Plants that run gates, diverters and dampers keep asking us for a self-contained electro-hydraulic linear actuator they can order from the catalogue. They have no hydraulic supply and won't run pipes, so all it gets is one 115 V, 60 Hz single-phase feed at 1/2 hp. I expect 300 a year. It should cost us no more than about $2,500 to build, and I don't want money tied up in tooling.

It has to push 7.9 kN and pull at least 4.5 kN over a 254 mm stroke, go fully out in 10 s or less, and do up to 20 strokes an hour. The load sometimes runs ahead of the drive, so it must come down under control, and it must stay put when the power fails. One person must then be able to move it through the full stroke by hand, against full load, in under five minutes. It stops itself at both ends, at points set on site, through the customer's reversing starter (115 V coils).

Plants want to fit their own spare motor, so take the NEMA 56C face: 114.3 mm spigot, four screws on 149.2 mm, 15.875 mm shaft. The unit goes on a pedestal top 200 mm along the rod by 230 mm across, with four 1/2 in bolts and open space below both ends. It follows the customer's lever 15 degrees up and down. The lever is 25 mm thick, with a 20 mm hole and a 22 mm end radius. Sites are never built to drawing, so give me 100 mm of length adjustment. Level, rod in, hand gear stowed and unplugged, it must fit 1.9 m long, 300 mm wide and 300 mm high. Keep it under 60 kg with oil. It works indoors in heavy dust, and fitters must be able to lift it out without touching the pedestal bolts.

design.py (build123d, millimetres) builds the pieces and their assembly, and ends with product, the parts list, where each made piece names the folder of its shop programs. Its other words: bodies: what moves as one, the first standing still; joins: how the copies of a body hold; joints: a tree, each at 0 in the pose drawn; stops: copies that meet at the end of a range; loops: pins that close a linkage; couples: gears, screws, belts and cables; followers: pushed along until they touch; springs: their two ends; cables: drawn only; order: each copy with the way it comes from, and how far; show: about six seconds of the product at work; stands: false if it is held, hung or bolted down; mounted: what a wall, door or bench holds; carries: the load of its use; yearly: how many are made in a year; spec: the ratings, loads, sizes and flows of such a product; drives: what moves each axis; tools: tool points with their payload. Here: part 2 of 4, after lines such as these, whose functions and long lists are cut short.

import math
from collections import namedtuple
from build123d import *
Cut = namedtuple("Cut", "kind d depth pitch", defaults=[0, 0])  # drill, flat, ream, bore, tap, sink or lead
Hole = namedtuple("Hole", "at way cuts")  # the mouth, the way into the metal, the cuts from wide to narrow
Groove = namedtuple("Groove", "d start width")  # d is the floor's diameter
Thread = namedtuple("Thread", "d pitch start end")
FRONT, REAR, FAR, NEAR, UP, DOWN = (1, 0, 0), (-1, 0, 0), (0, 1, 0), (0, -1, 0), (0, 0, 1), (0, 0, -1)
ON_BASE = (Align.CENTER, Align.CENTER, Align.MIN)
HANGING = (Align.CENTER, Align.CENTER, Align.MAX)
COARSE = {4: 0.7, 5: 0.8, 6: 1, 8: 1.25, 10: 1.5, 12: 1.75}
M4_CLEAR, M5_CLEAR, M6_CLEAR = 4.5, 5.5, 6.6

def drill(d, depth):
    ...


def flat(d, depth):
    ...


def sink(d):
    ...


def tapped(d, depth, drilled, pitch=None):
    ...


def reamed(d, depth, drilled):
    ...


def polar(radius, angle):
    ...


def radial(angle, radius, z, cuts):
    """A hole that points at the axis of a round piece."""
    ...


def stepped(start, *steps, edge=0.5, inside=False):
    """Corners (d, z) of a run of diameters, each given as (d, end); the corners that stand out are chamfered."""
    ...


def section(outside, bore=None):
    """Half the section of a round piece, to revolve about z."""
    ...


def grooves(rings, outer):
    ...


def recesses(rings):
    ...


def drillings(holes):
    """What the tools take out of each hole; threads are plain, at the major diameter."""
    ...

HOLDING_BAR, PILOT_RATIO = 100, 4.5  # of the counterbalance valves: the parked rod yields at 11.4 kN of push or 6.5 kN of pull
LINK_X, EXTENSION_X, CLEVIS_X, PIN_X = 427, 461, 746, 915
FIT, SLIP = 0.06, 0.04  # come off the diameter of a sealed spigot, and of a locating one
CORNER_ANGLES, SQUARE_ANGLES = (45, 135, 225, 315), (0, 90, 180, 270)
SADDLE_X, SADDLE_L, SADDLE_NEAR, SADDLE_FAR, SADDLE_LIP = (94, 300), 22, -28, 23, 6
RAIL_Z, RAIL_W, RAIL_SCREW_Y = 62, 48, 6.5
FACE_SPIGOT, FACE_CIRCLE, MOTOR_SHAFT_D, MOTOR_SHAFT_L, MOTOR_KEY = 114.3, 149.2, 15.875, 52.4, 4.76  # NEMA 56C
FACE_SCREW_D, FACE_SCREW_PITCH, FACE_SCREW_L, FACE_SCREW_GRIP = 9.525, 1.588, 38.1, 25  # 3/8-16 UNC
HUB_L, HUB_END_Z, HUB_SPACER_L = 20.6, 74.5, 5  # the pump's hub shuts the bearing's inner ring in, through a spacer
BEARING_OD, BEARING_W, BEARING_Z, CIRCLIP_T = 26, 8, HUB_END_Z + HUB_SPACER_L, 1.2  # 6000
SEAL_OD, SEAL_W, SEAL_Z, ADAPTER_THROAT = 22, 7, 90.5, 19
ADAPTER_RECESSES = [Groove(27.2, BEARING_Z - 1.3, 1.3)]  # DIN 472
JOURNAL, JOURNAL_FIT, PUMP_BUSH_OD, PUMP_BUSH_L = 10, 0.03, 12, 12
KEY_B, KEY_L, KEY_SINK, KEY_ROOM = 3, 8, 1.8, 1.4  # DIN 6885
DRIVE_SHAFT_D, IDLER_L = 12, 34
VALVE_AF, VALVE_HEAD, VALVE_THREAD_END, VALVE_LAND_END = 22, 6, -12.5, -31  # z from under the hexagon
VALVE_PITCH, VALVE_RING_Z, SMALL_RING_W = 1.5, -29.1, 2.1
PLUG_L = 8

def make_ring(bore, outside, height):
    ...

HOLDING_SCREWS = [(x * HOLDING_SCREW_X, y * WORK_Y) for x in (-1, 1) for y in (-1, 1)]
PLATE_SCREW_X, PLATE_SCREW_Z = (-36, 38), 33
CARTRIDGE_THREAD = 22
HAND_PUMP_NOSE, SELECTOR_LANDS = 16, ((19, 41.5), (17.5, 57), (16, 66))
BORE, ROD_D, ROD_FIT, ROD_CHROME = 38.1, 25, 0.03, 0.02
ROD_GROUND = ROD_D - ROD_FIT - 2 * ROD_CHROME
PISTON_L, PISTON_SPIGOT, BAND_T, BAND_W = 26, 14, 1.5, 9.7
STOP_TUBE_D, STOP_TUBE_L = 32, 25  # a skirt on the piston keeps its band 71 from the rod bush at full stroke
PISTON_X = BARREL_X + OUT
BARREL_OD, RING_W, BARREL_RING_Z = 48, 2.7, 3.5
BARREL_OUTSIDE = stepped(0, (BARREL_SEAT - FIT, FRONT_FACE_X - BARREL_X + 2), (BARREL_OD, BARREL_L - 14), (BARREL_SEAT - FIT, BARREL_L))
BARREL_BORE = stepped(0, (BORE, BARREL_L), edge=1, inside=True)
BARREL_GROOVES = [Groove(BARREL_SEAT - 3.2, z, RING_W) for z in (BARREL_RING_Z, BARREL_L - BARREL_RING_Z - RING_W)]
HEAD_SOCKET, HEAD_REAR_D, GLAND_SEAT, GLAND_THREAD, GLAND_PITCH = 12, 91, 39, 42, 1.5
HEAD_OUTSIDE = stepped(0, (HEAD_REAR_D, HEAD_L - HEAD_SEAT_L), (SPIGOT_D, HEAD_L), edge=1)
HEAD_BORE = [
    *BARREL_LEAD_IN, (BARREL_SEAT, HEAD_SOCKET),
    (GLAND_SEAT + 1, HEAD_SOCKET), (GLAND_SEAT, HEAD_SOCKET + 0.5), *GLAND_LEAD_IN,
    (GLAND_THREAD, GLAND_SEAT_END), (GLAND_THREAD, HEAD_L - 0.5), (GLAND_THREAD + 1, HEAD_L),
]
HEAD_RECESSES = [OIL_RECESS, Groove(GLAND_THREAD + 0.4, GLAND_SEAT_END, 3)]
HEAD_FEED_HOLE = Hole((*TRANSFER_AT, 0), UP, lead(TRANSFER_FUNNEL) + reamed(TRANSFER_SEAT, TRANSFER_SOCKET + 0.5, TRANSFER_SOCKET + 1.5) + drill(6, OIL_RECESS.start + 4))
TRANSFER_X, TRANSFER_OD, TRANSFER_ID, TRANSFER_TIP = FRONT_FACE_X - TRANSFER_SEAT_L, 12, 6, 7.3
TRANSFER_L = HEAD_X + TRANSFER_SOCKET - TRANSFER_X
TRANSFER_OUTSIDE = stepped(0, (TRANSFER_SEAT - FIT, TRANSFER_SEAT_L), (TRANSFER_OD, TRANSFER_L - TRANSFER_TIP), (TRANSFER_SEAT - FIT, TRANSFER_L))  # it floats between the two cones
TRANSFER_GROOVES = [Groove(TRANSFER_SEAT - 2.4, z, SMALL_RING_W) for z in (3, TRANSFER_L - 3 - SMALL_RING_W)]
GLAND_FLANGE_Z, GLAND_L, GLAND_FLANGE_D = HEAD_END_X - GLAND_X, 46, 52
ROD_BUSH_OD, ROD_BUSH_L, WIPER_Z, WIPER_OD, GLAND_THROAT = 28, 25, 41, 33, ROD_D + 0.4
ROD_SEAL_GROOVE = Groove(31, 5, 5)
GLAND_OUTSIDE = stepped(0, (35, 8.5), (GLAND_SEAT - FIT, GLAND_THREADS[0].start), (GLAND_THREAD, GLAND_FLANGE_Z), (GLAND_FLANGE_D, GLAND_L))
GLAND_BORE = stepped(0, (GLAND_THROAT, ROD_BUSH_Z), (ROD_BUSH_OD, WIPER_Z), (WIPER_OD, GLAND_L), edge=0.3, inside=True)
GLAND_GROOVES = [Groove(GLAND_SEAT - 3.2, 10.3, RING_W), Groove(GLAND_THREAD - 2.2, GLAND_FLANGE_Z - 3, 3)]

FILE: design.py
GLAND_HOLES = [Hole((*polar(21, a), GLAND_L), DOWN, drill(5, 5)) for a in SQUARE_ANGLES]  # for a pin spanner
PISTON_OUTSIDE = stepped(0, (BORE - 0.4, PISTON_L), (STOP_TUBE_D, PISTON_L + STOP_TUBE_L))
PISTON_BORE = stepped(0, (PISTON_SPIGOT, PISTON_L), (ROD_D + 1, PISTON_L + STOP_TUBE_L), inside=True)
PISTON_GROOVES = [Groove(BORE - 2 * BAND_T - 0.06, 3.5, 10), Groove(30.6, 18, 3.2)]  # wear band, seal
ROD_X = PISTON_X + PISTON_L  # the rod's shoulder on the piston
ROD_THREAD, ROD_PITCH, ROD_THREAD_X, ROD_END_X = 18, 1.5, 403, 489
ROD_THREADS = [Thread(12, 1.75, -PISTON_L - 16, -PISTON_L + 1), Thread(ROD_THREAD, ROD_PITCH, ROD_THREAD_X - ROD_X + 3, ROD_END_X - ROD_X)]
ROD_OUTSIDE = stepped(ROD_THREADS[0].start, (12, -PISTON_L + 4), (PISTON_SPIGOT - 0.04, 0), (ROD_GROUND, ROD_THREAD_X - ROD_X), (ROD_THREAD, ROD_END_X - ROD_X), edge=0.8)
ROD_GROOVES = [Groove(9.6, ROD_THREADS[0].end, 3), Groove(ROD_THREAD - 2.2, ROD_THREAD_X - ROD_X, 3)]
ROD_RING = Groove(PISTON_SPIGOT - 2.4, -PISTON_L / 2, SMALL_RING_W)  # seals the piston's bore


def make_barrel():
    with BuildPart() as barrel:
        revolve(section(BARREL_OUTSIDE, BARREL_BORE), axis=Axis.Z)
        add(grooves(BARREL_GROOVES, BARREL_OD), mode=Mode.SUBTRACT)
    return barrel.part


def make_transfer_tube():
    with BuildPart() as tube:
        revolve(section(TRANSFER_OUTSIDE), axis=Axis.Z)
        Cylinder(TRANSFER_ID / 2, TRANSFER_L, align=ON_BASE, mode=Mode.SUBTRACT)
        add(grooves(TRANSFER_GROOVES, TRANSFER_OD), mode=Mode.SUBTRACT)
    return tube.part


def make_cylinder_head():
    with BuildPart() as head:
        revolve(section(HEAD_OUTSIDE, HEAD_BORE), axis=Axis.Z)
        add(recesses(HEAD_RECESSES), mode=Mode.SUBTRACT)
        add(drillings([HEAD_FEED_HOLE]), mode=Mode.SUBTRACT)
    return head.part


def make_gland():
    with BuildPart() as gland:
        revolve(section(GLAND_OUTSIDE, GLAND_BORE), axis=Axis.Z)
        add(grooves(GLAND_GROOVES, GLAND_THREAD) + recesses([ROD_SEAL_GROOVE]), mode=Mode.SUBTRACT)
        add(drillings(GLAND_HOLES), mode=Mode.SUBTRACT)
    return gland.part


def make_piston():
    with BuildPart() as piston:
        revolve(section(PISTON_OUTSIDE, PISTON_BORE), axis=Axis.Z)
        add(grooves(PISTON_GROOVES, BORE), mode=Mode.SUBTRACT)
    return piston.part


def make_piston_rod():
    with BuildPart() as rod:
        revolve(section(ROD_OUTSIDE), axis=Axis.Z)
        add(grooves([*ROD_GROOVES, ROD_RING], ROD_D), mode=Mode.SUBTRACT)
    return rod.part


# ---------------------------------------------------------------- rod end

ROD_NUT_AF, ROD_NUT_H, SPACER_D, SPACER_L = 27, 9, 24, 15
LINK_T, LINK_W, LINK_TOP, LINK_ROD_HOLE = 6, 32, 98, 18.5
SPACER_OUTSIDE = stepped(0, (SPACER_D, SPACER_L))
EXTENSION_D, EXTENSION_PITCH, ADJUSTMENT = 30, 2, 110  # the clevis screws along the extension, whose end then runs into its slot
CLEVIS_SHANK_D, CLEVIS_GAP_Z, CLEVIS_NUT_L = 38, 32, 10
EXTENSION_L, LOCK_COLLAR_L = CLEVIS_X + CLEVIS_GAP_Z - EXTENSION_X, EXTENSION_X - LINK_X - LINK_T
NET_X, NET_T, NET_GRIP, NET_MESHES, NET_ROWS, NET_STRAND = 464, 1.2, 0.1, 10, 33, 2.6
NET_L = CLEVIS_X - CLEVIS_NUT_L - NET_X
LOCK_COLLAR_OUTSIDE = stepped(0, (EXTENSION_D, LOCK_COLLAR_L), edge=1)
LOCK_COLLAR_HOLES = [Hole((0, 0, LOCK_COLLAR_L), DOWN, sink(ROD_THREAD + 1) + tapped(ROD_THREAD, LOCK_COLLAR_L + 4, LOCK_COLLAR_L + 7, ROD_PITCH))]
TOMMY_HOLES = [radial(0, EXTENSION_D / 2, LOCK_COLLAR_L / 2, drill(6, 4))]  # for a hook spanner, on the far side
EXTENSION_OUTSIDE = stepped(0, (EXTENSION_D, EXTENSION_L), edge=1)
EXTENSION_THREADS = [Thread(EXTENSION_D, EXTENSION_PITCH, EXTENSION_L - CLEVIS_GAP_Z - CLEVIS_NUT_L - ADJUSTMENT, EXTENSION_L)]
EXTENSION_GROOVES = [Groove(EXTENSION_D - 3, EXTENSION_THREADS[0].start - 4, 4)]
EXTENSION_HOLES = [Hole((0, 0, 0), UP, sink(ROD_THREAD + 1) + tapped(ROD_THREAD, 32, 37, ROD_PITCH))]
EXTENSION_TOMMY = TOMMY_HOLES[0]._replace(at=(EXTENSION_D / 2, 0, 50))
CLEVIS_PIN_Z, CLEVIS_PIN_D = PIN_X - CLEVIS_X, 20
CLEVIS_W, CLEVIS_H, CLEVIS_GAP, CLEVIS_EYE, CLEVIS_BLEND, CLEVIS_NECK = 45, 33, EXTENSION_D + 1, 42, 9, (14, 44)
CLEVIS_OUTSIDE = [(CLEVIS_SHANK_D - 2, 0), (CLEVIS_SHANK_D, 1), (CLEVIS_SHANK_D, 22), (65, 50), (65, CLEVIS_PIN_Z + CLEVIS_EYE)]
CLEVIS_THREAD_HOLE = Hole((0, 0, 0), UP, sink(EXTENSION_D + 1) + [Cut("tap", EXTENSION_D, 46, EXTENSION_PITCH)] + flat(EXTENSION_D - EXTENSION_PITCH, 52))
CLEVIS_NUT_OUTSIDE = stepped(0, (CLEVIS_SHANK_D, CLEVIS_NUT_L))  # jams the clevis; it runs flush with the shank
CLEVIS_NUT_HOLE = Hole((0, 0, CLEVIS_NUT_L), DOWN, sink(EXTENSION_D + 1) + [Cut("tap", EXTENSION_D, CLEVIS_NUT_L + 5, EXTENSION_PITCH)] + flat(EXTENSION_D - EXTENSION_PITCH, CLEVIS_NUT_L + 9))
CLEVIS_NUT_TOMMY = radial(0, CLEVIS_SHANK_D / 2, CLEVIS_NUT_L / 2, drill(4, 2.3))
CLEVIS_PIN_HOLE = Hole((CLEVIS_W / 2, 0, CLEVIS_PIN_Z), REAR, sink(CLEVIS_PIN_D + 1) + reamed(CLEVIS_PIN_D, CLEVIS_W + 1, CLEVIS_W + 2))
WASHER_T, WASHER_Y, SPLIT_PIN_HOLE, SPLIT_PIN_ANGLE, CLEVIS_PIN_L = 3, CLEVIS_W / 2 + 0.2, 4, 30, 66
SPLIT_PIN_Y = WASHER_Y + WASHER_T + SPLIT_PIN_HOLE / 2
CLEVIS_PIN_OUTSIDE = stepped(-CLEVIS_PIN_L / 2, (CLEVIS_PIN_D - 0.1, CLEVIS_PIN_L / 2), edge=1)
SPLIT_PIN_HOLES = [radial(0, CLEVIS_PIN_D / 2, s * SPLIT_PIN_Y, drill(SPLIT_PIN_HOLE, CLEVIS_PIN_D + 1)) for s in (-1, 1)]


def make_rod_spacer():
    with BuildPart() as spacer:
        revolve(section(SPACER_OUTSIDE), axis=Axis.Z)
        Cylinder(LINK_ROD_HOLE / 2, SPACER_L, align=ON_BASE, mode=Mode.SUBTRACT)
    return spacer.part


def make_link_plate():
    with BuildPart() as plate:
        with BuildSketch():
            with Locations((0, LINK_TOP / 2)):
                SlotCenterToCenter(LINK_TOP, LINK_W, rotation=90)
            Circle(LINK_ROD_HOLE / 2, mode=Mode.SUBTRACT)
            with Locations((0, BAR_Z)):
                Circle(M6_CLEAR / 2, mode=Mode.SUBTRACT)
        extrude(amount=LINK_T)
    return plate.part


def make_lock_collar():
    with BuildPart() as collar:
        revolve(section(LOCK_COLLAR_OUTSIDE), axis=Axis.Z)
        add(drillings(LOCK_COLLAR_HOLES + TOMMY_HOLES), mode=Mode.SUBTRACT)
    return collar.part


def make_extension():
    with BuildPart() as extension:
        revolve(section(EXTENSION_OUTSIDE), axis=Axis.Z)
        add(grooves(EXTENSION_GROOVES, EXTENSION_D) + drillings(EXTENSION_HOLES + [EXTENSION_TOMMY]), mode=Mode.SUBTRACT)
    return extension.part


def make_clevis_nut():
    with BuildPart() as nut:
        revolve(section(CLEVIS_NUT_OUTSIDE), axis=Axis.Z)
        add(drillings([CLEVIS_NUT_HOLE, CLEVIS_NUT_TOMMY]), mode=Mode.SUBTRACT)
    return nut.part


def make_thread_net():
    rise = NET_L / (NET_ROWS + 1)
    half_w = (math.pi * EXTENSION_D / NET_MESHES - NET_STRAND) / 2
    half_l = rise - NET_STRAND
    with BuildPart() as mesh:
        with BuildSketch(Plane.YZ.offset(EXTENSION_D / 2 - 1)):
            Polygon((half_w, 0), (0, half_l), (-half_w, 0), (0, -half_l), align=None)
        extrude(amount=NET_T + 2)
    meshes = [Pos(0, 0, rise * row) * Rot(Z=360 / NET_MESHES * (k + row % 2 / 2)) * mesh.part for row in range(1, NET_ROWS + 1) for k in range(NET_MESHES)]
    with BuildPart() as net:
        add(make_ring(EXTENSION_D - NET_GRIP, EXTENSION_D + 2 * NET_T, NET_L))
        add(meshes, mode=Mode.SUBTRACT)
    return net.part


def clevis_side():
    with BuildSketch(Plane.YZ) as side:
        with Locations((0, CLEVIS_PIN_Z)):
            Circle(CLEVIS_EYE / 2)
        half = [(CLEVIS_W / 2, 0), (CLEVIS_W / 2, CLEVIS_NECK[0]), (CLEVIS_H / 2, CLEVIS_NECK[1]), (CLEVIS_H / 2, CLEVIS_PIN_Z)]
        Polygon(*half, *[(-y, z) for y, z in half[::-1]], align=None)
        fillet([v for v in side.vertices() if CLEVIS_GAP_Z < v.Y < CLEVIS_PIN_Z], CLEVIS_BLEND)
    return side.sketch


def make_clevis():
    with BuildPart() as clevis:
        extrude(clevis_side(), amount=CLEVIS_W / 2, both=True)
        revolve(section(CLEVIS_OUTSIDE), axis=Axis.Z, mode=Mode.INTERSECT)
        with BuildSketch(Plane.XZ):
            with Locations((0, CLEVIS_GAP_Z + CLEVIS_PIN_Z)):
                SlotOverall(2 * CLEVIS_PIN_Z, CLEVIS_GAP, rotation=90)
        extrude(amount=CLEVIS_W, both=True, mode=Mode.SUBTRACT)
        add(drillings([CLEVIS_THREAD_HOLE, CLEVIS_PIN_HOLE]), mode=Mode.SUBTRACT)
    return clevis.part


def make_clevis_pin():
    with BuildPart() as pin:
        revolve(section(CLEVIS_PIN_OUTSIDE), axis=Axis.Z)
        add(drillings(SPLIT_PIN_HOLES), mode=Mode.SUBTRACT)
    return pin.part


# ---------------------------------------------------------------- switch gear

SLOT_LIP, T_SLOT = 2, [(3, 0), (3, 2), (5.2, 2), (5.2, 4), (3, 6.6)]  # half a 6 mm T-slot: across, deep
BAR, BAR_Z, BAR_X, BAR_L, BAR_CORE, PROFILE_EDGE = 25, 95.5, 44, 377, 5, 1
BAR_TOP = BAR_Z + BAR / 2
RAIL_X, RAIL_L, RAIL_H, RAIL_FLOOR, RAIL_GAP, RAIL_SLOT_Z = 52, 297, 34, 15, 31, 15
LINER_X, LINER_L, LINER_SCREW_PITCH, LINER_LEAD, LINER_PLAY = 305, 80, 56, 1, 0.2  # the bar fills it over the whole stroke
LINER_W, LINER_H, LINER_GAP, LINER_MOUTH = RAIL_GAP - LINER_PLAY, RAIL_H - RAIL_FLOOR, BAR + 2 * LINER_PLAY, BAR - 3.2
LINER_FLOOR = BAR_Z - BAR / 2 - LINER_PLAY - RAIL_Z - RAIL_FLOOR
LINER_UNDERCUT = BAR / 2 - T_SLOT[0][0] + 2 * LINER_PLAY  # above it, two lips run in the bar's side slots
SUNK_M5 = sink(11.8)
LINER_HOLES = [Hole((s * LINER_SCREW_PITCH / 2, 0, LINER_FLOOR), DOWN, SUNK_M5 + drill(M5_CLEAR, LINER_FLOOR + 1)) for s in (-1, 1)]
RAIL_HOLES = [Hole((s * RAIL_SCREW_Y, RAIL_FLOOR, x - RAIL_X), NEAR, SUNK_M5 + drill(M5_CLEAR, RAIL_FLOOR + 1)) for x in SADDLE_X for s in (-1, 1)]
LINER_SEATS = [Hole((0, RAIL_FLOOR, LINER_X + s * LINER_SCREW_PITCH / 2 - RAIL_X), NEAR, tapped(5, RAIL_FLOOR + 2, RAIL_FLOOR + 4)) for s in (-1, 1)]
BAR_END_HOLE = Hole((0, 0, BAR_L), DOWN, tapped(6, 16, 20))
DOG_X, DOG_L, DOG_H, DOG_SCREW_PITCH, DOG_SINK = 116, 30, 10, 16, 6
DOG_CREST_Y, DOG_CREST_L, DOG_RAMP = 13.5, 4, 30  # a roller rides right over it, and its lever swings 34 of its 45 degrees
DOG_HOLES = [Hole((s * DOG_SCREW_PITCH / 2, 0, DOG_H), DOWN, flat(9.5, DOG_SINK) + drill(M5_CLEAR, DOG_H + 1)) for s in (-1, 1)]
SHEET_T, SHEET_R = 3, 3
CLIP_W, CLIP_L, CLIP_DROP, CLIP_SCREWS = 20, 36, 22, (14.5, 29)  # from the face that bears on the link plate
SWITCH_X, SWITCH_Y, SWITCH_Z, SWITCH_TILT = (80, 332), 64.5, 82.5, 30  # each switch's shaft, on its mounting face
SWITCH_SCREWS = [(19, 10), (78, -10)]  # from the shaft, along the body and across
SWITCH_MIDDLE = (SWITCH_SCREWS[0][0] + SWITCH_SCREWS[1][0]) / 2
TAB_W, TAB_OVER, BRACKET_TOP, BRACKET_SCREW_PITCH = 16, 17, 9, 24
BRACKET_L = SWITCH_SCREWS[1][0] - SWITCH_SCREWS[0][0] + TAB_W
BRACKET_BEND = 90 + SWITCH_TILT
BRACKET_REACH = (SWITCH_Y - RAIL_W / 2 - SHEET_T) / math.cos(math.radians(SWITCH_TILT))
BRACKET_SETBACK = SHEET_R * math.tan(math.radians(BRACKET_BEND / 2))
BRACKET_DROP = RAIL_Z + RAIL_SLOT_Z - SWITCH_Z + BRACKET_REACH * math.sin(math.radians(SWITCH_TILT)) - BRACKET_SETBACK  # T-slot to bend
BRACKET_TAB = BRACKET_REACH - BRACKET_SETBACK + TAB_OVER
BRACKET_HOLES = [
    Hole((x - SWITCH_MIDDLE, SWITCH_Y - RAIL_W / 2 + polar(y, SWITCH_TILT)[0], SWITCH_Z - RAIL_Z - RAIL_SLOT_Z + polar(y, SWITCH_TILT)[1]), (0, *polar(1, SWITCH_TILT - 90)), drill(M4_CLEAR, SHEET_T + 1))
    for x, y in SWITCH_SCREWS
]
PLATE_X, PLATE_W, PLATE_BOTTOM, PLATE_TOP, PLATE_T, PLATE_R = 1, 176, 26, 131, 5, 5
PLATE_SLOT_L, PLATE_SLOT_W, PLATE_SLOT_X, PLATE_SLOT_Z = 43, 8, 58.5, 99
STANDOFF_D, STANDOFF_L = 14, 25
STANDOFF_OUTSIDE = stepped(0, (STANDOFF_D, STANDOFF_L))
CLIP_HOLE = Hole((0, 0, BAR_Z - BAR_TOP), REAR, drill(M6_CLEAR, SHEET_T + 1))


def t_slot(middle, along, inward):
    """Corners of a T-slot whose mouth lies at middle, in the order of a walk along that face."""
    half = [(-a, b) for a, b in T_SLOT] + T_SLOT[::-1]
    return [(middle[0] + a * along[0] + b * inward[0], middle[1] + a * along[1] + b * inward[1]) for a, b in half]


def bar_outline():
    corners, h = [], BAR / 2
    for along in ((1, 0), (0, 1), (-1, 0), (0, -1)):
        inward = (-along[1], along[0])
        middle = (-h * inward[0], -h * inward[1])
        start, end = ((middle[0] + s * (h - PROFILE_EDGE) * along[0], middle[1] + s * (h - PROFILE_EDGE) * along[1]) for s in (-1, 1))
        corners += [start, *t_slot(middle, along, inward), end]
    return corners


def rail_outline():
    w, e = RAIL_W / 2, PROFILE_EDGE
    half = [(w - e, 0), (w, e), *t_slot((w, RAIL_SLOT_Z), (0, 1), (-1, 0)), (w, RAIL_H - e), (w - e, RAIL_H), (RAIL_GAP / 2, RAIL_H), (RAIL_GAP / 2, RAIL_FLOOR)]
    return half + [(-x, y) for x, y in half[::-1]]


def make_follower_bar():
    with BuildPart() as bar:
        with BuildSketch():
            Polygon(*bar_outline(), align=None)
            Circle(BAR_CORE / 2, mode=Mode.SUBTRACT)
        extrude(amount=BAR_L)
        add(drillings([BAR_END_HOLE]), mode=Mode.SUBTRACT)
    return bar.part


def make_guide_rail():
    with BuildPart() as rail:
        with BuildSketch():
            Polygon(*rail_outline(), align=None)
        extrude(amount=RAIL_L)
        add(drillings(RAIL_HOLES + LINER_SEATS), mode=Mode.SUBTRACT)
    return rail.part


def liner_wall(gap):
    """One wall of the liner's channel, with a lead-in at each end."""
    x, y = LINER_L / 2, gap / 2
    return [(-x, y + LINER_LEAD), (-x + 3 * LINER_LEAD, y), (x - 3 * LINER_LEAD, y), (x, y + LINER_LEAD)]


def make_guide_liner():
    with BuildPart() as liner:
        Box(LINER_L, LINER_W, LINER_H, align=ON_BASE)
        for gap, height in ((LINER_MOUTH, LINER_H), (LINER_GAP, LINER_UNDERCUT)):
            with BuildSketch(Plane.XY.offset(LINER_FLOOR)):
                Polygon(*[(x, -y) for x, y in liner_wall(gap)], *liner_wall(gap)[::-1], align=None)
            extrude(amount=height, mode=Mode.SUBTRACT)
        add(drillings(LINER_HOLES), mode=Mode.SUBTRACT)
    return liner.part


def dog_outline():
    x, crest = DOG_L / 2, DOG_CREST_L / 2
    foot = DOG_CREST_Y - (x - crest) * math.tan(math.radians(DOG_RAMP))
    with BuildSketch() as outline:
        Polygon((-x, -BAR / 2), (x, -BAR / 2), (x, foot), (crest, DOG_CREST_Y), (-crest, DOG_CREST_Y), (-x, foot), align=None)
        fillet(outline.vertices(), 1.5)
    return outline.sketch


def make_dog():
    with BuildPart() as dog:
        extrude(dog_outline(), amount=DOG_H)
        add(drillings(DOG_HOLES), mode=Mode.SUBTRACT)
    return dog.part


def make_bar_clip():
    """Lies on the follower bar at z = 0, and turns down behind the link plate at x = 0."""
    with BuildPart() as clip:
        with BuildSketch(Plane.XZ) as side:
            Polygon((-CLIP_L, 0), (-SHEET_T, 0), (-SHEET_T, -CLIP_DROP), (0, -CLIP_DROP), (0, SHEET_T), (-CLIP_L, SHEET_T), align=None)
            fillet(side.vertices().sort_by_distance((-SHEET_T, 0, 0))[0], SHEET_R)
            fillet(side.vertices().sort_by_distance((0, SHEET_T, 0))[0], SHEET_R + SHEET_T)
        extrude(amount=CLIP_W / 2, both=True)
        with Locations(*[(-x, 0, 0) for x in CLIP_SCREWS]):
            Cylinder(M5_CLEAR / 2, SHEET_T, align=ON_BASE, mode=Mode.SUBTRACT)
        add(drillings([CLIP_HOLE]), mode=Mode.SUBTRACT)
    return clip.part


def make_switch_bracket():
    """Its back lies on the rail at y = 0, with the T-slot at z = 0; two tabs turn up to carry the switch."""
    centre, r = Vector(SHEET_T + SHEET_R, -BRACKET_DROP), SHEET_R + SHEET_T / 2
    with BuildPart() as bracket:
        with BuildSketch(Plane.YZ):
            with BuildLine():
                Line((SHEET_T / 2, BRACKET_TOP), (SHEET_T / 2, -BRACKET_DROP))
                bend = CenterArc(centre, r, 180, BRACKET_BEND)
                PolarLine(bend @ 1, BRACKET_TAB, SWITCH_TILT)
            trace(line_width=SHEET_T)
        extrude(amount=BRACKET_L / 2, both=True)
        with Locations((0, 0, -BRACKET_DROP)):  # between the tabs a key reaches the screws, and the cable passes
            Box(BRACKET_L - 2 * TAB_W, 2 * BRACKET_TAB, 2 * BRACKET_TAB, align=HANGING, mode=Mode.SUBTRACT)
        with Locations((0, SHEET_T + 1, 0)):
            Box(BRACKET_L - 2 * TAB_W, 2 * BRACKET_TAB, 2 * BRACKET_TAB, align=(Align.CENTER, Align.MIN, Align.CENTER), mode=Mode.SUBTRACT)
        with BuildSketch(Plane.XZ):
            with GridLocations(BRACKET_SCREW_PITCH, 0, 2, 1):
                Circle(M5_CLEAR / 2)
        extrude(amount=-SHEET_T, mode=Mode.SUBTRACT)
        add(drillings(BRACKET_HOLES), mode=Mode.SUBTRACT)
    return bracket.part


def make_slotted_plate():
    """Takes the user's starter box; y is the height over the rod's axis."""
    with BuildPart() as plate:
        with BuildSketch():
            with Locations((0, (PLATE_TOP + PLATE_BOTTOM) / 2)):
                RectangleRounded(PLATE_W, PLATE_TOP - PLATE_BOTTOM, PLATE_R)
            with Locations((-PLATE_SLOT_X, PLATE_SLOT_Z), (PLATE_SLOT_X, PLATE_SLOT_Z)):
                SlotOverall(PLATE_SLOT_L, PLATE_SLOT_W, mode=Mode.SUBTRACT)
            with Locations(*[(x - PLATE_X, PLATE_SCREW_Z) for x in PLATE_SCREW_X]):
                Circle(M6_CLEAR / 2, mode=Mode.SUBTRACT)
        extrude(amount=PLATE_T)
    return plate.part


def make_standoff():
    with BuildPart() as standoff:
        revolve(section(STANDOFF_OUTSIDE), axis=Axis.Z)
        Cylinder(M6_CLEAR / 2, STANDOFF_L, align=ON_BASE, mode=Mode.SUBTRACT)
    return standoff.part


# ---------------------------------------------------------------- standard parts

CAP_HEADS = {4: (7, 4, 3), 5: (8.5, 5, 4), 6: (10, 6, 5), 8: (13, 8, 6), FACE_SCREW_D: (14.3, 9.5, 7.9)}  # across, high, key
BUTTON_HEADS = {4: (7.6, 2.2, 2.5), 6: (10.5, 3.3, 4)}
LOCKING_NUTS = {4: (7, 3.2, 5), 12: (18, 10.8, 14.4)}  # across flats, the hexagon's height, the whole height
LUG_WASHER_T, EARTH_WASHER_T, SLOT_WASHER_T = 0.8, 0.5, 1.2
SUNK_HEAD, SUNK_BELOW, HUB_SCREW_L, COLLAR_SCREW_L = 11.2, 0.3, 10, 16
GLANDS = {12: (15, 22, 6.6), 16: (19, 25, 9.6)}  # across flats, high, bore
GLAND_TAIL = 8
EYE_OUTER, EYE_WIRE, EYE_SHANK = 45, 10, 17
SPLIT_WIRE, SPLIT_L, SPLIT_EYE, SPLIT_BENT = 3.6, 45, 7.4, 10
SEAL_H, PISTON_SEAL_W = 4.5, 2.9


def round_part(outside, bore=None, flats=None, key=None):
    """A turned part with a hexagon, flats = (across, from, to), or with a hexagon socket in its top."""
    with BuildPart() as part:
        revolve(section(outside, bore), axis=Axis.Z)
        if flats:
            with BuildSketch(Plane.XY.offset(flats[1])):
                Circle(flats[0])
                RegularPolygon(flats[0] / 2, 6, major_radius=False, mode=Mode.SUBTRACT)
            extrude(amount=flats[2] - flats[1], mode=Mode.SUBTRACT)
        if key:
            with BuildSketch(Plane.XY.offset(outside[-1][1])):
                RegularPolygon(key / 2, 6, major_radius=False)
            extrude(amount=-0.7 * key, mode=Mode.SUBTRACT)
    return part.part


def shank(d, length):
    return [(d - 1.2, -length), (d, 0.6 - length), (d, 0)]


def hexagon(across, start, end):
    """The outline from which a chamfered hexagon is cut."""
    corners, edge = 1.16 * across, 0.05 * across
    return [(across - 0.2, start), (corners, start + edge), (corners, end - edge), (across - 0.2, end)]


def make_cap_screw(d, length):
    head, high, key = CAP_HEADS[d]
    return round_part(shank(d, length) + [(head, 0), (head, 0.9 * high), (0.9 * head, high)], key=key)


def make_button_screw(d, length):
    head, high, key = BUTTON_HEADS[d]
    return round_part(shank(d, length) + [(head, 0), (head, 0.15 * high), (0.9 * head, 0.4 * high), (0.7 * head, 0.75 * high), (0.45 * head, high)], key=key)


def make_sunk_screw(d, length):
    return round_part(shank(d, length)[:2] + [(d, (d - SUNK_HEAD) / 2), (SUNK_HEAD, 0)], key=3)


def make_set_screw(d, length):
    return round_part(shank(d, length), key=d / 2)


def make_dome_nut():
    return round_part(hexagon(13, 0, 6.4) + [(12.3, 6.4), (12.3, 10), (11.3, 12.3), (8.7, 14.2), (4.7, 15.5), (0, 16)], [(8, 0), (8, 9.6), (0, 9.6)], flats=(13, 0, 6.4))


def make_locking_nut(d):
    across, metal, high = LOCKING_NUTS[d]
    return round_part(hexagon(across, 0, metal) + [(0.94 * across, metal), (0.8 * across, high)], [(d, 0), (d, high)], flats=(across, 0, metal))


def make_thin_nut(d, across, high):
    return round_part(hexagon(across, 0, high), [(d, 0), (d, high)], flats=(across, 0, high))


def make_dowel(d, length):
    return round_part(stepped(0, (d, length)))


def make_ball(d):
    with BuildPart() as ball:
        Sphere(d / 2)
    return ball.part


def make_o_ring(bore, cord):
    with BuildPart() as ring:
        Torus((bore + cord) / 2, cord / 2)
    return ring.part


def make_key(width, length):
    """Lies along z on its keyway's floor at x = 0."""
    with BuildPart() as key:
        with BuildSketch(Plane.YZ):
            SlotOverall(length, width, rotation=90)
        extrude(amount=width)
    return key.part


def make_socket_plug():
    return round_part(shank(10, PLUG_L) + [(14, 0), (14, 2.5), (13, 3)], key=5)


def make_hexagon_plug():
    return round_part(shank(10, PLUG_L) + [(14, 0), (14, 2.5), (13, 3), (11.6, 3), (11.6, 8.4), (9.5, 9)], flats=(10, 3, 9))


def make_gallery_plug():
    return round_part(shank(8, PLUG_L), key=4)


def make_gauge_coupling():
    return round_part(shank(10, PLUG_L) + hexagon(17, 0, 7) + [(14, 7), (14, 9), (19, 9), (19, 19.5), (16, 21)], flats=(17, 0, 7))


def make_breather():
    outside = shank(10, PLUG_L) + hexagon(17, 0, 8) + [(13, 8), (13, 14), (21, 14), (21, 33), (18, 36), (12, 37), (0, 37)]
    return round_part(outside, [(5, -PLUG_L), (5, 30), (0, 30)], flats=(17, 0, 8))


def make_eye_bolt():
    with BuildPart() as bolt:
        revolve(section(shank(10, EYE_SHANK) + [(25, 0), (25, 3.6), (6, 8)]), axis=Axis.Z)
        with Locations(Location((0, 0, EYE_OUTER / 2), (90, 0, 0))):
            Torus((EYE_OUTER - EYE_WIRE) / 2, EYE_WIRE / 2)
    return bolt.part


def make_flanged_bush(bore, outside, length, flange, thickness):
    """Its flange bears on z = 0."""
    return round_part(stepped(thickness - length, (outside, 0), (flange, thickness)), stepped(thickness - length, (bore, thickness), inside=True))


def make_wrapped_bush(bore, outside, length):
    return round_part(stepped(0, (outside, length), edge=0.3), stepped(0, (bore, length), edge=0.2, inside=True))


def make_circlip():
    outer = ADAPTER_RECESSES[0].d / 2
    with BuildPart() as ring:
        with BuildSketch():
            Circle(outer)
            with Locations((0, -0.5)):
                Circle(outer - 2.3, mode=Mode.SUBTRACT)
            with Locations((-4.4, -10), (4.4, -10)):
                Circle(2.2)
                Circle(1, mode=Mode.SUBTRACT)
            Rectangle(5.3, 2 * outer, align=(Align.CENTER, Align.MAX), mode=Mode.SUBTRACT)
        extrude(amount=CIRCLIP_T)
    return ring.part


def make_shaft_seal():
    d = DRIVE_SHAFT_D
    return round_part([(SEAL_OD - 0.7, 0), (SEAL_OD, 0.7), (SEAL_OD, SEAL_W - 0.7), (SEAL_OD - 0.7, SEAL_W)], [(d + 3, 0), (d + 3, 2), (d - 0.4, 5), (d + 3, 6.6), (d + 5, 6), (d + 4, 2), (d + 7.4, 2), (d + 7.4, SEAL_W)])


def make_rod_seal():
    """Its heel is at z = 0, and its lips open toward the pressure."""
    d, o = ROD_D, ROD_SEAL_GROOVE.d
    return round_part([(o - 0.3, 0), (o - 0.3, 2), (o + 0.7, 3.7), (o - 0.6, SEAL_H), (o - 1.8, SEAL_H), (d + 3, 2.6)], [(d + 0.3, 0), (d + 0.3, 2), (d - 0.7, 3.7), (d + 0.6, SEAL_H), (d + 1.8, SEAL_H)])


def make_wiper():
    return round_part([(WIPER_OD - 0.6, 0), (WIPER_OD, 0.6), (WIPER_OD, 4), (ROD_D + 4.6, 4), (ROD_D + 2, 7)], [(ROD_D + 1.5, 0), (ROD_D + 1.5, 4), (ROD_D - 0.4, 7)])


def make_piston_seal():
    floor, w = PISTON_GROOVES[1].d, PISTON_SEAL_W
    return round_part([(BORE - 1.6, 0), (BORE + 0.6, 1), (BORE + 0.6, w - 1), (BORE - 1.6, w)], [(floor + 1.8, 0), (floor - 0.6, 1), (floor - 0.6, w - 1), (floor + 1.8, w)])


def make_wear_band():
    bore = PISTON_GROOVES[0].d
    with BuildPart() as band:
        add(make_ring(bore, bore + 2 * BAND_T, BAND_W))
        Box(bore, 1.5, BAND_W, align=(Align.MIN, Align.CENTER, Align.MIN), mode=Mode.SUBTRACT)
    return band.part


def make_split_pin():
    """Its eye seats at z = 0; behind the clevis pin its short leg is bent aside."""
    wire, bend, (out, down) = SPLIT_WIRE / 2, -CLEVIS_PIN_D - 0.2, polar(SPLIT_BENT, 45)
    half = 0.7 * wire
    with BuildPart() as pin:
        with BuildSketch(Plane.XZ):
            Polygon((-half, 1.5), (-half, -SPLIT_L), (0.3, -SPLIT_L), (0.3, bend - 1), (out + 0.3, bend - down - 1), (out + half, bend - down), (half, bend), (half, 1.5), align=None)
            with Locations((0, SPLIT_EYE / 2)):
                Circle(SPLIT_EYE / 2)
                Circle(SPLIT_EYE / 2 - wire, mode=Mode.SUBTRACT)
        extrude(amount=half, both=True)
    return pin.part


def make_slot_nut():
    """Bears on the slot's lips at z = 0, and slides along x."""
    with BuildPart() as nut:
        with BuildSketch(Plane.YZ):
            half = [(2.9, 1), (2.9, 0), (5, 0), (5, -1.9), (3, -4.2)]
            Polygon(*[(-y, z) for y, z in half], *half[::-1], align=None)
        extrude(amount=5, both=True)
        Cylinder(2.5, 10, mode=Mode.SUBTRACT)
    return nut.part


def make_cable_gland(d):
    across, high, bore = GLANDS[d]
    outside = [(d, -GLAND_TAIL), (d, 0)] + hexagon(across, 0, 3.5) + [(d, 3.5), (d, 5.5), (across + 1.7, 5.5), (across + 1.7, high - 6), (across + 0.9, high - 4.9), (d, high)]
    return round_part(outside, [(bore, -GLAND_TAIL), (bore, high)], flats=(across, 0, 3.5))


# ---------------------------------------------------------------- bought motor, from its mounting face

MOTOR_FLANGE_D, MOTOR_FLANGE_T, SHELL_D, SHELL_ID, SHELL_END, MOTOR_L = 165, 18, 145, 140, -218, 238
STATOR_Z, STATOR_L, STATOR_BORE, END_TURN_L, END_TURN_D = -125, 80, 82, 24, 116
MOTOR_BEARING, MOTOR_BEARINGS = (17, 40, 12), (-228, -18)
SWITCH_PLATE_Z = -214
TIE_R, TIE_D, TIE_Z, TIE_END = 65, 5, -224, -20
MOTOR_KEY_FLOOR, MOTOR_KEY_L, MOTOR_KEY_Z = 5.2, 25.4, 28
HOOD_Z, HOOD_L, HOOD_W, HOOD_TOP, HOOD_R, HOOD_T = -138, 120, 60, 110, 16, 1.2
HOOD_FOOT_W, HOOD_FOOT_L = 26, 12
HOOD_SCREWS = [radial(90, SHELL_D / 2 + HOOD_T, HOOD_Z + s * (HOOD_L + HOOD_FOOT_L) / 2, flat(4, 5)) for s in (-1, 1)]
SHIELD_RIBS, SHIELD_RIB_T = 8, 5
RATING_Z, RATING_L, RATING_T, RATING_ANGLES = -211, 70, 0.5, (127, 149)
CAPACITOR_D, CAPACITOR_L, CAPACITOR_Z, CAPACITOR_LEAD_Z = 35, 80, -166, -182
CONDUIT_BOX, CONDUIT_Y, CONDUIT_Z, CONDUIT_FLOOR, CONDUIT_TOP, CONDUIT_WALL, CONDUIT_R, CONDUIT_LID_T = 66, 3, -167, 75, 133, 2.5, 6, 2
CONDUIT = Location(Plane((-CONDUIT_FLOOR, CONDUIT_Y, CONDUIT_Z), x_dir=UP, z_dir=REAR))  # the box's floor; x runs toward the pump
CONDUIT_DEPTH = CONDUIT_TOP - CONDUIT_FLOOR
CONDUIT_SCREWS = [(s * (CONDUIT_BOX / 2 - CONDUIT_R), s * (CONDUIT_BOX / 2 - CONDUIT_R)) for s in (-1, 1)]
CONDUIT_ENTRY = Hole((-12, -CONDUIT_BOX / 2, 17), FAR, [Cut("tap", 16, CONDUIT_WALL + 1, 1.5)])  # underneath
STRIP_X, STRIP_W, STRIP_PITCH, STRIP_WIRE_Z, LEAD_SLOT_X = 5, 16.5, 8, 3.5, 23
STRIP_POLES = [(k - 1.5) * STRIP_PITCH for k in range(4)]
EARTH_BOSS_H, EARTH_RING_T, EARTH_RING_L, EARTH_BARREL = 6, 0.8, 18, 4
MOTOR_EARTH = Hole((16, 24, EARTH_BOSS_H), DOWN, [Cut("tap", 4, 10.5, COARSE[4])])

MOTOR_FACE_HOLES = [Hole((*polar(FACE_CIRCLE / 2, a), 0), DOWN, [Cut("tap", FACE_SCREW_D, 16, FACE_SCREW_PITCH)]) for a in CORNER_ANGLES]
CONDUIT_LID_SEATS = [Hole((*p, CONDUIT_DEPTH), DOWN, [Cut("tap", 4, 9, COARSE[4])]) for p in CONDUIT_SCREWS]


def tie_holes():
    return [Solid.make_cylinder(TIE_D / 2, TIE_END + MOTOR_L, Plane((*polar(TIE_R, a), -MOTOR_L))) for a in CORNER_ANGLES]


def lead_slot():
    """The winding's four leads pass through it, from the shell into the conduit box."""
    with BuildPart() as slot:
        with BuildSketch(Plane.XY.offset(1)):
            with Locations((LEAD_SLOT_X, 0)):
                SlotOverall(36, 12, rotation=90)
        extrude(amount=-14)
    return slot.part


def make_motor_drive_shield():
    outside = [(SHELL_ID, -26), (SHELL_ID, -MOTOR_FLANGE_T)] + stepped(-MOTOR_FLANGE_T, (MOTOR_FLANGE_D, 0), (FACE_SPIGOT, 4), edge=1)
    with BuildPart() as shield:
        revolve(section(outside, [(120, -26), (120, -6), (52, -6), (52, -20), (40, -20), (40, -6), (18, -6), (18, 4)]), axis=Axis.Z)
        add(drillings(MOTOR_FACE_HOLES) + tie_holes(), mode=Mode.SUBTRACT)
    return shield.part


def make_motor_shell():
    with BuildPart() as shell:
        revolve(section([(SHELL_D, SHELL_END), (SHELL_D, -MOTOR_FLANGE_T)], [(SHELL_ID, SHELL_END), (SHELL_ID, -MOTOR_FLANGE_T)]), axis=Axis.Z)
        add(lead_slot().moved(CONDUIT), mode=Mode.SUBTRACT)
        add(drillings([radial(90, SHELL_D / 2, CAPACITOR_LEAD_Z, flat(16, 5)), *HOOD_SCREWS]), mode=Mode.SUBTRACT)
    return shell.part


def make_motor_rear_shield():
    outside = [(0, -MOTOR_L), (56, -MOTOR_L), (64, -233), (104, -232), (118, TIE_Z), (SHELL_D - 5, TIE_Z), (SHELL_D, TIE_Z + 2), (SHELL_D, SHELL_END), (SHELL_ID, SHELL_END), (SHELL_ID, -212)]
    with BuildPart() as shield:
        revolve(section(outside, [(0, -232), (30, -232), (30, -228), (40, -228), (40, SWITCH_PLATE_Z), (52, SWITCH_PLATE_Z), (52, -227), (102, -227), (120, -216), (120, -212)]), axis=Axis.Z)
        for k in range(SHIELD_RIBS):
            with BuildSketch(Plane.XZ.rotated((0, 0, (k + 0.5) * 360 / SHIELD_RIBS))):
                Polygon((27, -231), (27, -MOTOR_L), (62, -235), (70, -229), (70, TIE_Z + 1), (58, TIE_Z + 1), (50, -231), align=None)
            extrude(amount=SHIELD_RIB_T / 2, both=True)
        add(tie_holes(), mode=Mode.SUBTRACT)
    return shield.part


def make_rating_plate():
    with BuildPart() as plate:
        with BuildSketch(Plane.XZ.rotated((0, 0, RATING_ANGLES[0]))):
            with Locations((SHELL_D / 2, RATING_Z)):
                Rectangle(RATING_T, RATING_L, align=Align.MIN)
        revolve(axis=Axis.Z, revolution_arc=RATING_ANGLES[1] - RATING_ANGLES[0])
    return plate.part


def make_motor_tie_bolt():
    return round_part(shank(TIE_D, TIE_END - TIE_Z) + hexagon(8, 0, 5), flats=(8, 0, 5))


def make_motor_stator():
    with BuildPart() as stator:
        with BuildSketch(Plane.XY.offset(STATOR_Z)):
            Circle(SHELL_ID / 2)
            Circle(STATOR_BORE / 2, mode=Mode.SUBTRACT)
        extrude(amount=STATOR_L)
        add(tie_holes(), mode=Mode.SUBTRACT)
    return stator.part


def make_motor_winding():
    """The end turns at one end of the stator."""
    with BuildPart() as winding:
        add(make_ring(STATOR_BORE + 4, END_TURN_D, END_TURN_L))
        fillet(winding.edges().group_by(Axis.Z)[-1], 6)
    return winding.part


def make_motor_rotor():
    journal, _, width = MOTOR_BEARING
    rear, front = MOTOR_BEARINGS
    steps = [(journal - 0.04, rear + width), (20, -202), (48, -190), (20, STATOR_Z - 10), (74, STATOR_Z), (STATOR_BORE - 0.8, STATOR_Z + STATOR_L), (74, STATOR_Z + STATOR_L + 10), (20, front), (journal - 0.04, 4), (MOTOR_SHAFT_D, MOTOR_SHAFT_L)]
    with BuildPart() as rotor:
        revolve(section(stepped(rear, *steps)), axis=Axis.Z)
        add(make_key(MOTOR_KEY, MOTOR_KEY_L).moved(Pos(MOTOR_KEY_FLOOR, 0, MOTOR_KEY_Z)), mode=Mode.SUBTRACT)
    return rotor.part


def make_start_switch():
    return round_part(stepped(SWITCH_PLATE_Z, (96, SWITCH_PLATE_Z + 3), (70, SWITCH_PLATE_Z + 10)), stepped(SWITCH_PLATE_Z, (42, SWITCH_PLATE_Z + 10), inside=True))


def make_start_capacitor():
    return round_part(stepped(0, (CAPACITOR_D, CAPACITOR_L), edge=2))


def make_capacitor_hood():
    with BuildPart() as hood:
        with Locations((0, 0, HOOD_Z)):  # a foot at each end
            Box(HOOD_FOOT_W, HOOD_TOP, HOOD_L + 2 * HOOD_FOOT_L, align=(Align.CENTER, Align.MIN, Align.CENTER))
            Cylinder(SHELL_D / 2 + HOOD_T, HOOD_L + 2 * HOOD_FOOT_L, mode=Mode.INTERSECT)
        for wall, mode in ((0, Mode.ADD), (HOOD_T, Mode.SUBTRACT)):
            with BuildPart(mode=mode) as form:
                with Locations((0, 0, HOOD_Z)):
                    Box(HOOD_W - 2 * wall, HOOD_TOP - wall, HOOD_L - 2 * wall, align=(Align.CENTER, Align.MIN, Align.CENTER))
                fillet(form.edges().group_by(Axis.Y)[-1] + form.edges().filter_by(Axis.Y), HOOD_R - wall)
        with Locations((0, 0, HOOD_Z)):
            Cylinder(SHELL_D / 2, HOOD_L + 2 * HOOD_FOOT_L, mode=Mode.SUBTRACT)
        add(drillings(HOOD_SCREWS), mode=Mode.SUBTRACT)
    return hood.part


def make_conduit_box():
    with BuildPart() as box:
        with BuildSketch(Plane.XY.offset(-14)):
            RectangleRounded(CONDUIT_BOX, CONDUIT_BOX, CONDUIT_R)
        extrude(amount=CONDUIT_DEPTH + 14)
        with BuildSketch():
            RectangleRounded(CONDUIT_BOX - 2 * CONDUIT_WALL, CONDUIT_BOX - 2 * CONDUIT_WALL, CONDUIT_R - CONDUIT_WALL)
            with Locations(*CONDUIT_SCREWS):
                Circle(CONDUIT_R - 1, mode=Mode.SUBTRACT)
        extrude(amount=CONDUIT_DEPTH, mode=Mode.SUBTRACT)
        with Locations(MOTOR_EARTH.at):
            Cylinder(4.5, EARTH_BOSS_H, align=HANGING)
        add(Solid.make_cylinder(SHELL_D / 2, MOTOR_L, Plane.XY.offset(-MOTOR_L)).moved(CONDUIT.inverse()), mode=Mode.SUBTRACT)
        add([lead_slot(), *drillings([CONDUIT_ENTRY, MOTOR_EARTH, *CONDUIT_LID_SEATS])], mode=Mode.SUBTRACT)
    return box.part


def make_conduit_lid():
    with BuildPart() as lid:
        with BuildSketch():
            RectangleRounded(CONDUIT_BOX, CONDUIT_BOX, CONDUIT_R)
            with Locations(*CONDUIT_SCREWS):
                Circle(2.25, mode=Mode.SUBTRACT)
        extrude(amount=CONDUIT_LID_T)
    return lid.part


def make_terminal_strip():
    with BuildPart() as strip:
        Box(STRIP_W, 4 * STRIP_PITCH - 1, 6.5, align=ON_BASE)
        with GridLocations(STRIP_W / 2, STRIP_PITCH, 2, 4):
            Cylinder(3, 13, align=ON_BASE)
        with BuildSketch(Plane.YZ):
            with Locations(*[(y, STRIP_WIRE_Z) for y in STRIP_POLES]):
                Circle(1.5)
        extrude(amount=STRIP_W, both=True, mode=Mode.SUBTRACT)
    return strip.part


def make_earth_ring():
    """A crimped ring terminal; its wire leaves along x."""
    with BuildPart() as ring:
        with BuildSketch():
            Circle(4.25)
            Rectangle(8, 3, align=(Align.MIN, Align.CENTER))
            Circle(2.15, mode=Mode.SUBTRACT)
        extrude(amount=EARTH_RING_T)
        with BuildSketch(Plane.YZ.offset(7)):
            with Locations((0, EARTH_BARREL / 2)):
                Circle(EARTH_BARREL / 2)
                Circle(1.3, mode=Mode.SUBTRACT)
        extrude(amount=EARTH_RING_L - 7)
    return ring.part


# ---------------------------------------------------------------- bought jaw coupling

HUB_D, JAW_L, JAW_ROOT, JAW_ANGLE, SPIDER_L, SPIDER_BORE = 44.5, 12, 12.5, 34, 12.7, 17
SPIDER_Z = HUB_END_Z - HUB_L - SPIDER_L
HUB_KEY_TOP, MOTOR_KEY_TOP = JOURNAL / 2 - KEY_SINK + KEY_B, MOTOR_KEY_FLOOR + MOTOR_KEY
HUB_SCREW = Hole((HUB_D / 2, 0, -HUB_L / 2), REAR, [Cut("tap", 6, HUB_D / 2 - 4, COARSE[6])])


def jaws(angles, width=JAW_ANGLE):
    with BuildSketch() as sectors:
        for a in angles:
            Polygon((0, 0), polar(HUB_D, a - width / 2), polar(HUB_D, a + width / 2), align=None)
        Circle(JAW_ROOT, mode=Mode.SUBTRACT)
    return sectors.sketch


def make_coupling_hub(bore, key, key_top, first_jaw):
    """Its jaws stand on z = 0."""
    with BuildPart() as hub:
        extrude(jaws(range(first_jaw, 360, 120)), amount=JAW_L)
        Cylinder(HUB_D / 2, JAW_L, align=ON_BASE, mode=Mode.INTERSECT)
        Cylinder(HUB_D / 2, HUB_L, align=HANGING)
        with BuildSketch():
            Circle(bore / 2)
            Rectangle(key_top + 0.2, key, align=(Align.MIN, Align.CENTER))
        extrude(amount=-HUB_L, mode=Mode.SUBTRACT)
        add(drillings([HUB_SCREW]), mode=Mode.SUBTRACT)
    return hub.part


def make_spider():
    with BuildPart() as spider:
        add(make_ring(SPIDER_BORE, HUB_D - 0.5, SPIDER_L))
        extrude(jaws(range(0, 360, 60)), amount=SPIDER_L, mode=Mode.SUBTRACT)
    return spider.part


# ---------------------------------------------------------------- bought hand pump and selector cartridges

CARTRIDGE_AF, HAND_HEX_H, HAND_BARREL_D, HAND_BARREL_H, HAND_NOSE_END, HAND_RING_Z = 32, 20, 27, 60, -35, -31.5
PLUNGER_D, PLUNGER_HEAD, PLUNGER_STEM, PLUNGER_Z, PLUNGER_STROKE = 16, 12, 12, 24, 18
HAND_PIN_D, HAND_ARM, HAND_LOW_PIN, HAND_TOP_PIN, HAND_WEB = 6, 26, 30, 85, 8
SOCKET_D, SOCKET_BORE, SOCKET_Z, SOCKET_ENDS = 25, 19.5, 105, (-33, 26)
SELECTOR_AF, SELECTOR_HEAD, SELECTOR_END, SPOOL_D, SELECTOR_SWING = 27, 9, -65.5, 11, 45
SELECTOR_HUB = [(35, SELECTOR_HEAD + 0.2), (37, 11), (37, 22), (34, 26), (27, 29), (15, 30), (14, 33)]
SELECTOR_RINGS = [Groove(d - 2.4, z, SMALL_RING_W) for (d, _), z in zip(SELECTOR_LANDS, (-31, -47.5, -63))]
B_PORT, PUMP_PORT, TANK_PORT = -20, -38, -54  # along the selector; its nose leads to work line A
SELECTOR_LEVER_Z, SELECTOR_LEVER_L, KNOB_D = 20, 41, 20
SPOOL_WAY, SPOOL_WAY_D, SPOOL_PORT_D = 2.6, 3.4, 3.2
HAND_BAR_D, HAND_BAR_L, HAND_BAR_X = 19, 240, -277


def pins(*places, d=HAND_PIN_D, length):
    return [Solid.make_cylinder(d / 2, length, Plane((x, -length / 2, z), z_dir=FAR)) for x, z in places]


def make_hand_pump_body():
    outside = stepped(HAND_NOSE_END, (HAND_PUMP_NOSE - FIT, VALVE_THREAD_END), (CARTRIDGE_THREAD, 0))[:-2] + [(CARTRIDGE_THREAD, 0)] + hexagon(CARTRIDGE_AF, 0, HAND_HEX_H) + [(HAND_BARREL_D, HAND_HEX_H), (HAND_BARREL_D, HAND_BARREL_H - 1), (HAND_BARREL_D - 2, HAND_BARREL_H)]
    top = PLUNGER_Z + PLUNGER_HEAD + PLUNGER_STROKE
    bore = [(0, HAND_NOSE_END), (0, -20), (5, -20), (5, PLUNGER_Z), (PLUNGER_D + 0.04, PLUNGER_Z), (PLUNGER_D + 0.04, top), (PLUNGER_STEM + 0.1, top), (PLUNGER_STEM + 0.1, HAND_BARREL_H)]
    with BuildPart() as body:
        add(round_part(outside, bore, flats=(CARTRIDGE_AF, 0, HAND_HEX_H)))
        with BuildSketch(Plane.XZ):
            with Locations((-HAND_ARM + 5, HAND_LOW_PIN)):
                SlotCenterToCenter(10, 14)
        extrude(amount=HAND_WEB / 2, both=True)
        add(grooves([Groove(HAND_PUMP_NOSE - 2.4, HAND_RING_Z, SMALL_RING_W)], HAND_PUMP_NOSE) + pins((-HAND_ARM, HAND_LOW_PIN), d=HAND_PIN_D + 0.1, length=20), mode=Mode.SUBTRACT)
        add(drillings([Hole((0, 0, HAND_NOSE_END), UP, drill(6, 10)), radial(90, HAND_PUMP_NOSE / 2, -18, drill(4, HAND_PUMP_NOSE + 1))]), mode=Mode.SUBTRACT)
    return body.part


def make_hand_pump_plunger():
    with BuildPart() as plunger:
        revolve(section(stepped(PLUNGER_Z, (PLUNGER_D, PLUNGER_Z + PLUNGER_HEAD), (PLUNGER_STEM, HAND_TOP_PIN - 16), (18, HAND_TOP_PIN + 4))), axis=Axis.Z)
        with Locations((0, 0, HAND_TOP_PIN - 13)):
            Box(20, HAND_WEB + 0.4, 20, align=ON_BASE, mode=Mode.SUBTRACT)
        add(pins((0, HAND_TOP_PIN), length=20))
    return plunger.part


def make_hand_pump_link():
    with BuildPart() as link:
        for side in (-1, 1):
            with BuildSketch(Plane.XZ.offset(side * (HAND_WEB / 2 + 0.2))):
                with Locations((-HAND_ARM, (HAND_LOW_PIN + HAND_TOP_PIN) / 2)):
                    SlotCenterToCenter(HAND_TOP_PIN - HAND_LOW_PIN, 13, rotation=90)
            extrude(amount=side * 4)
        add(pins((-HAND_ARM, HAND_LOW_PIN), (-HAND_ARM, HAND_TOP_PIN), length=20))
    return link.part


def make_hand_pump_socket():
    """Takes a 19 mm bar."""
    with BuildPart() as socket:
        with BuildSketch(Plane.XZ):
            with Locations((-HAND_ARM / 2, HAND_TOP_PIN + 4)):
                RectangleRounded(HAND_ARM + 13, 21, 6)
        extrude(amount=HAND_WEB / 2, both=True)
        with Locations(Plane((SOCKET_ENDS[0], 0, SOCKET_Z), z_dir=FRONT)):
            Cylinder(SOCKET_D / 2, SOCKET_ENDS[1] - SOCKET_ENDS[0], align=ON_BASE)
            Cylinder(SOCKET_BORE / 2, SOCKET_ENDS[1] - SOCKET_ENDS[0], align=ON_BASE, mode=Mode.SUBTRACT)
        add(pins((0, HAND_TOP_PIN), (-HAND_ARM, HAND_TOP_PIN), d=HAND_PIN_D + 0.1, length=20), mode=Mode.SUBTRACT)
    return socket.part


def make_hand_bar():
    return round_part(stepped(0, (HAND_BAR_D, HAND_BAR_L), edge=1))


def stop_sector(half_angle, radius, z, height):
    with BuildPart() as sector:
        with BuildSketch(Plane.XY.offset(z)):
            Polygon((0, 0), polar(4 * radius, -half_angle), (4 * radius, 0), polar(4 * radius, half_angle), align=None)
            Circle(radius, mode=Mode.INTERSECT)
        extrude(amount=height)
    return sector.part


def make_selector_body():
    wide, middle, narrow = (d - FIT for d, _ in SELECTOR_LANDS)
    sleeve = stepped(SELECTOR_END, (narrow, -58.5), (13.5, -49.5), (middle, -43.5), (14, -33), (wide, -26), (15, VALVE_THREAD_END), (CARTRIDGE_THREAD, 0))[:-2]
    head = [(CARTRIDGE_THREAD, 0)] + hexagon(SELECTOR_AF, 0, SELECTOR_HEAD)
    with BuildPart() as body:
        add(round_part(sleeve + head, [(SPOOL_D + 0.04, SELECTOR_END), (SPOOL_D + 0.04, SELECTOR_HEAD)], flats=(SELECTOR_AF, 0, SELECTOR_HEAD)))
        add(grooves(SELECTOR_RINGS, wide) + [stop_sector(SELECTOR_SWING + 15, 10, 2, 5)], mode=Mode.SUBTRACT)
        add(drillings([radial(a, 9, z, flat(SPOOL_PORT_D, 7)) for a, z in ((90, B_PORT), (0, PUMP_PORT), (180, TANK_PORT))]), mode=Mode.SUBTRACT)
    return body.part


def make_selector_spool():
    """One way in it opens at the nose, the other at B's port; turned either way, one meets the pump and the other the tank."""
    ways = [Solid.make_cylinder(SPOOL_WAY_D / 2, end - start, Plane((0, y, start))) for y, start, end in ((-SPOOL_WAY, SELECTOR_END, PUMP_PORT + 2), (SPOOL_WAY, TANK_PORT - 2, B_PORT + 2))]
    ways.append(Solid.make_cylinder(SPOOL_PORT_D / 2, SPOOL_D, Plane((0, SPOOL_WAY, B_PORT), z_dir=FAR)))
    for side in (-1, 1):
        for angle, z in ((SELECTOR_SWING, PUMP_PORT), (180 - SELECTOR_SWING, TANK_PORT)):
            start = Vector(0, side * SPOOL_WAY, z)
            ways.append(Solid.make_cylinder(SPOOL_PORT_D / 2, SPOOL_D, Plane(start, z_dir=Vector(*polar(SPOOL_D / 2, side * angle), z) - start)))
    with BuildPart() as spool:
        revolve(section([(SPOOL_D, SELECTOR_END), (SPOOL_D, SELECTOR_HUB[0][1])] + SELECTOR_HUB), axis=Axis.Z)
        add(stop_sector(15, 9.5, 2.1, 4.8))
        with Locations(Plane((0, 0, SELECTOR_LEVER_Z), z_dir=FRONT)):
            Cylinder(3, SELECTOR_LEVER_L, align=ON_BASE)
        add(ways + grooves([Groove(SPOOL_D - 5, B_PORT - 2, 4)], SPOOL_D), mode=Mode.SUBTRACT)
    return spool.part


def make_selector_knob():
    with BuildPart() as knob:
        Sphere(KNOB_D / 2)
        Cylinder(3, KNOB_D, align=HANGING, mode=Mode.SUBTRACT)
    return knob.part


# ---------------------------------------------------------------- bought counterbalance valve under the valve block, from its row of ports

# Two seated poppets hold the cylinder's ends. Oil goes in freely; it comes out only as fast as the other work line's pressure
# pilots the poppet open, or when heat or overload passes the setting. The springs and free-flow checks in it are left out
HOLDING_ENDS, HOLDING_W, HOLDING_T, HOLDING_SINK = (-24, 35), 80, 24, 4
POPPET_Y, POPPET_SEAT, POPPET_HEAD, POPPET_LIFT, POPPET_L = 18, 5, 7, 2, 31
POPPET_PISTON, POPPET_PISTON_X = round(POPPET_SEAT * math.sqrt(1 + PILOT_RATIO), 1), (21, 27)
POPPET_OUTSIDE = [(POPPET_SEAT - 2, -1), (POPPET_HEAD, 1), (POPPET_HEAD, 3), (POPPET_SEAT, 4)] + stepped(4, (POPPET_SEAT, POPPET_PISTON_X[0]), (POPPET_PISTON, POPPET_PISTON_X[1]), (POPPET_SEAT, POPPET_L), edge=0.3)[2:]
POPPET_ROOM = [(POPPET_SEAT, -14), (POPPET_SEAT, 0), (11, 0), (11, 10), (POPPET_SEAT + SLIP, 10), (POPPET_SEAT + SLIP, 16), (POPPET_PISTON + SLIP, 16), (POPPET_PISTON + SLIP, POPPET_L + POPPET_LIFT)]
POPPETS = [Location(Plane((0, s * POPPET_Y, -HOLDING_T / 2), x_dir=FAR, z_dir=FRONT)) for s in (1, -1)]
HOLDING_HOLES = [Hole((*p, -HOLDING_T), UP, flat(9.5, HOLDING_SINK) + drill(M5_CLEAR, HOLDING_T + 1)) for p in HOLDING_SCREWS]


def passage(d, *points):
    return [Solid.make_cylinder(d / 2, math.dist(a, b), Plane(a, z_dir=Vector(b) - Vector(a))) for a, b in zip(points, points[1:])]
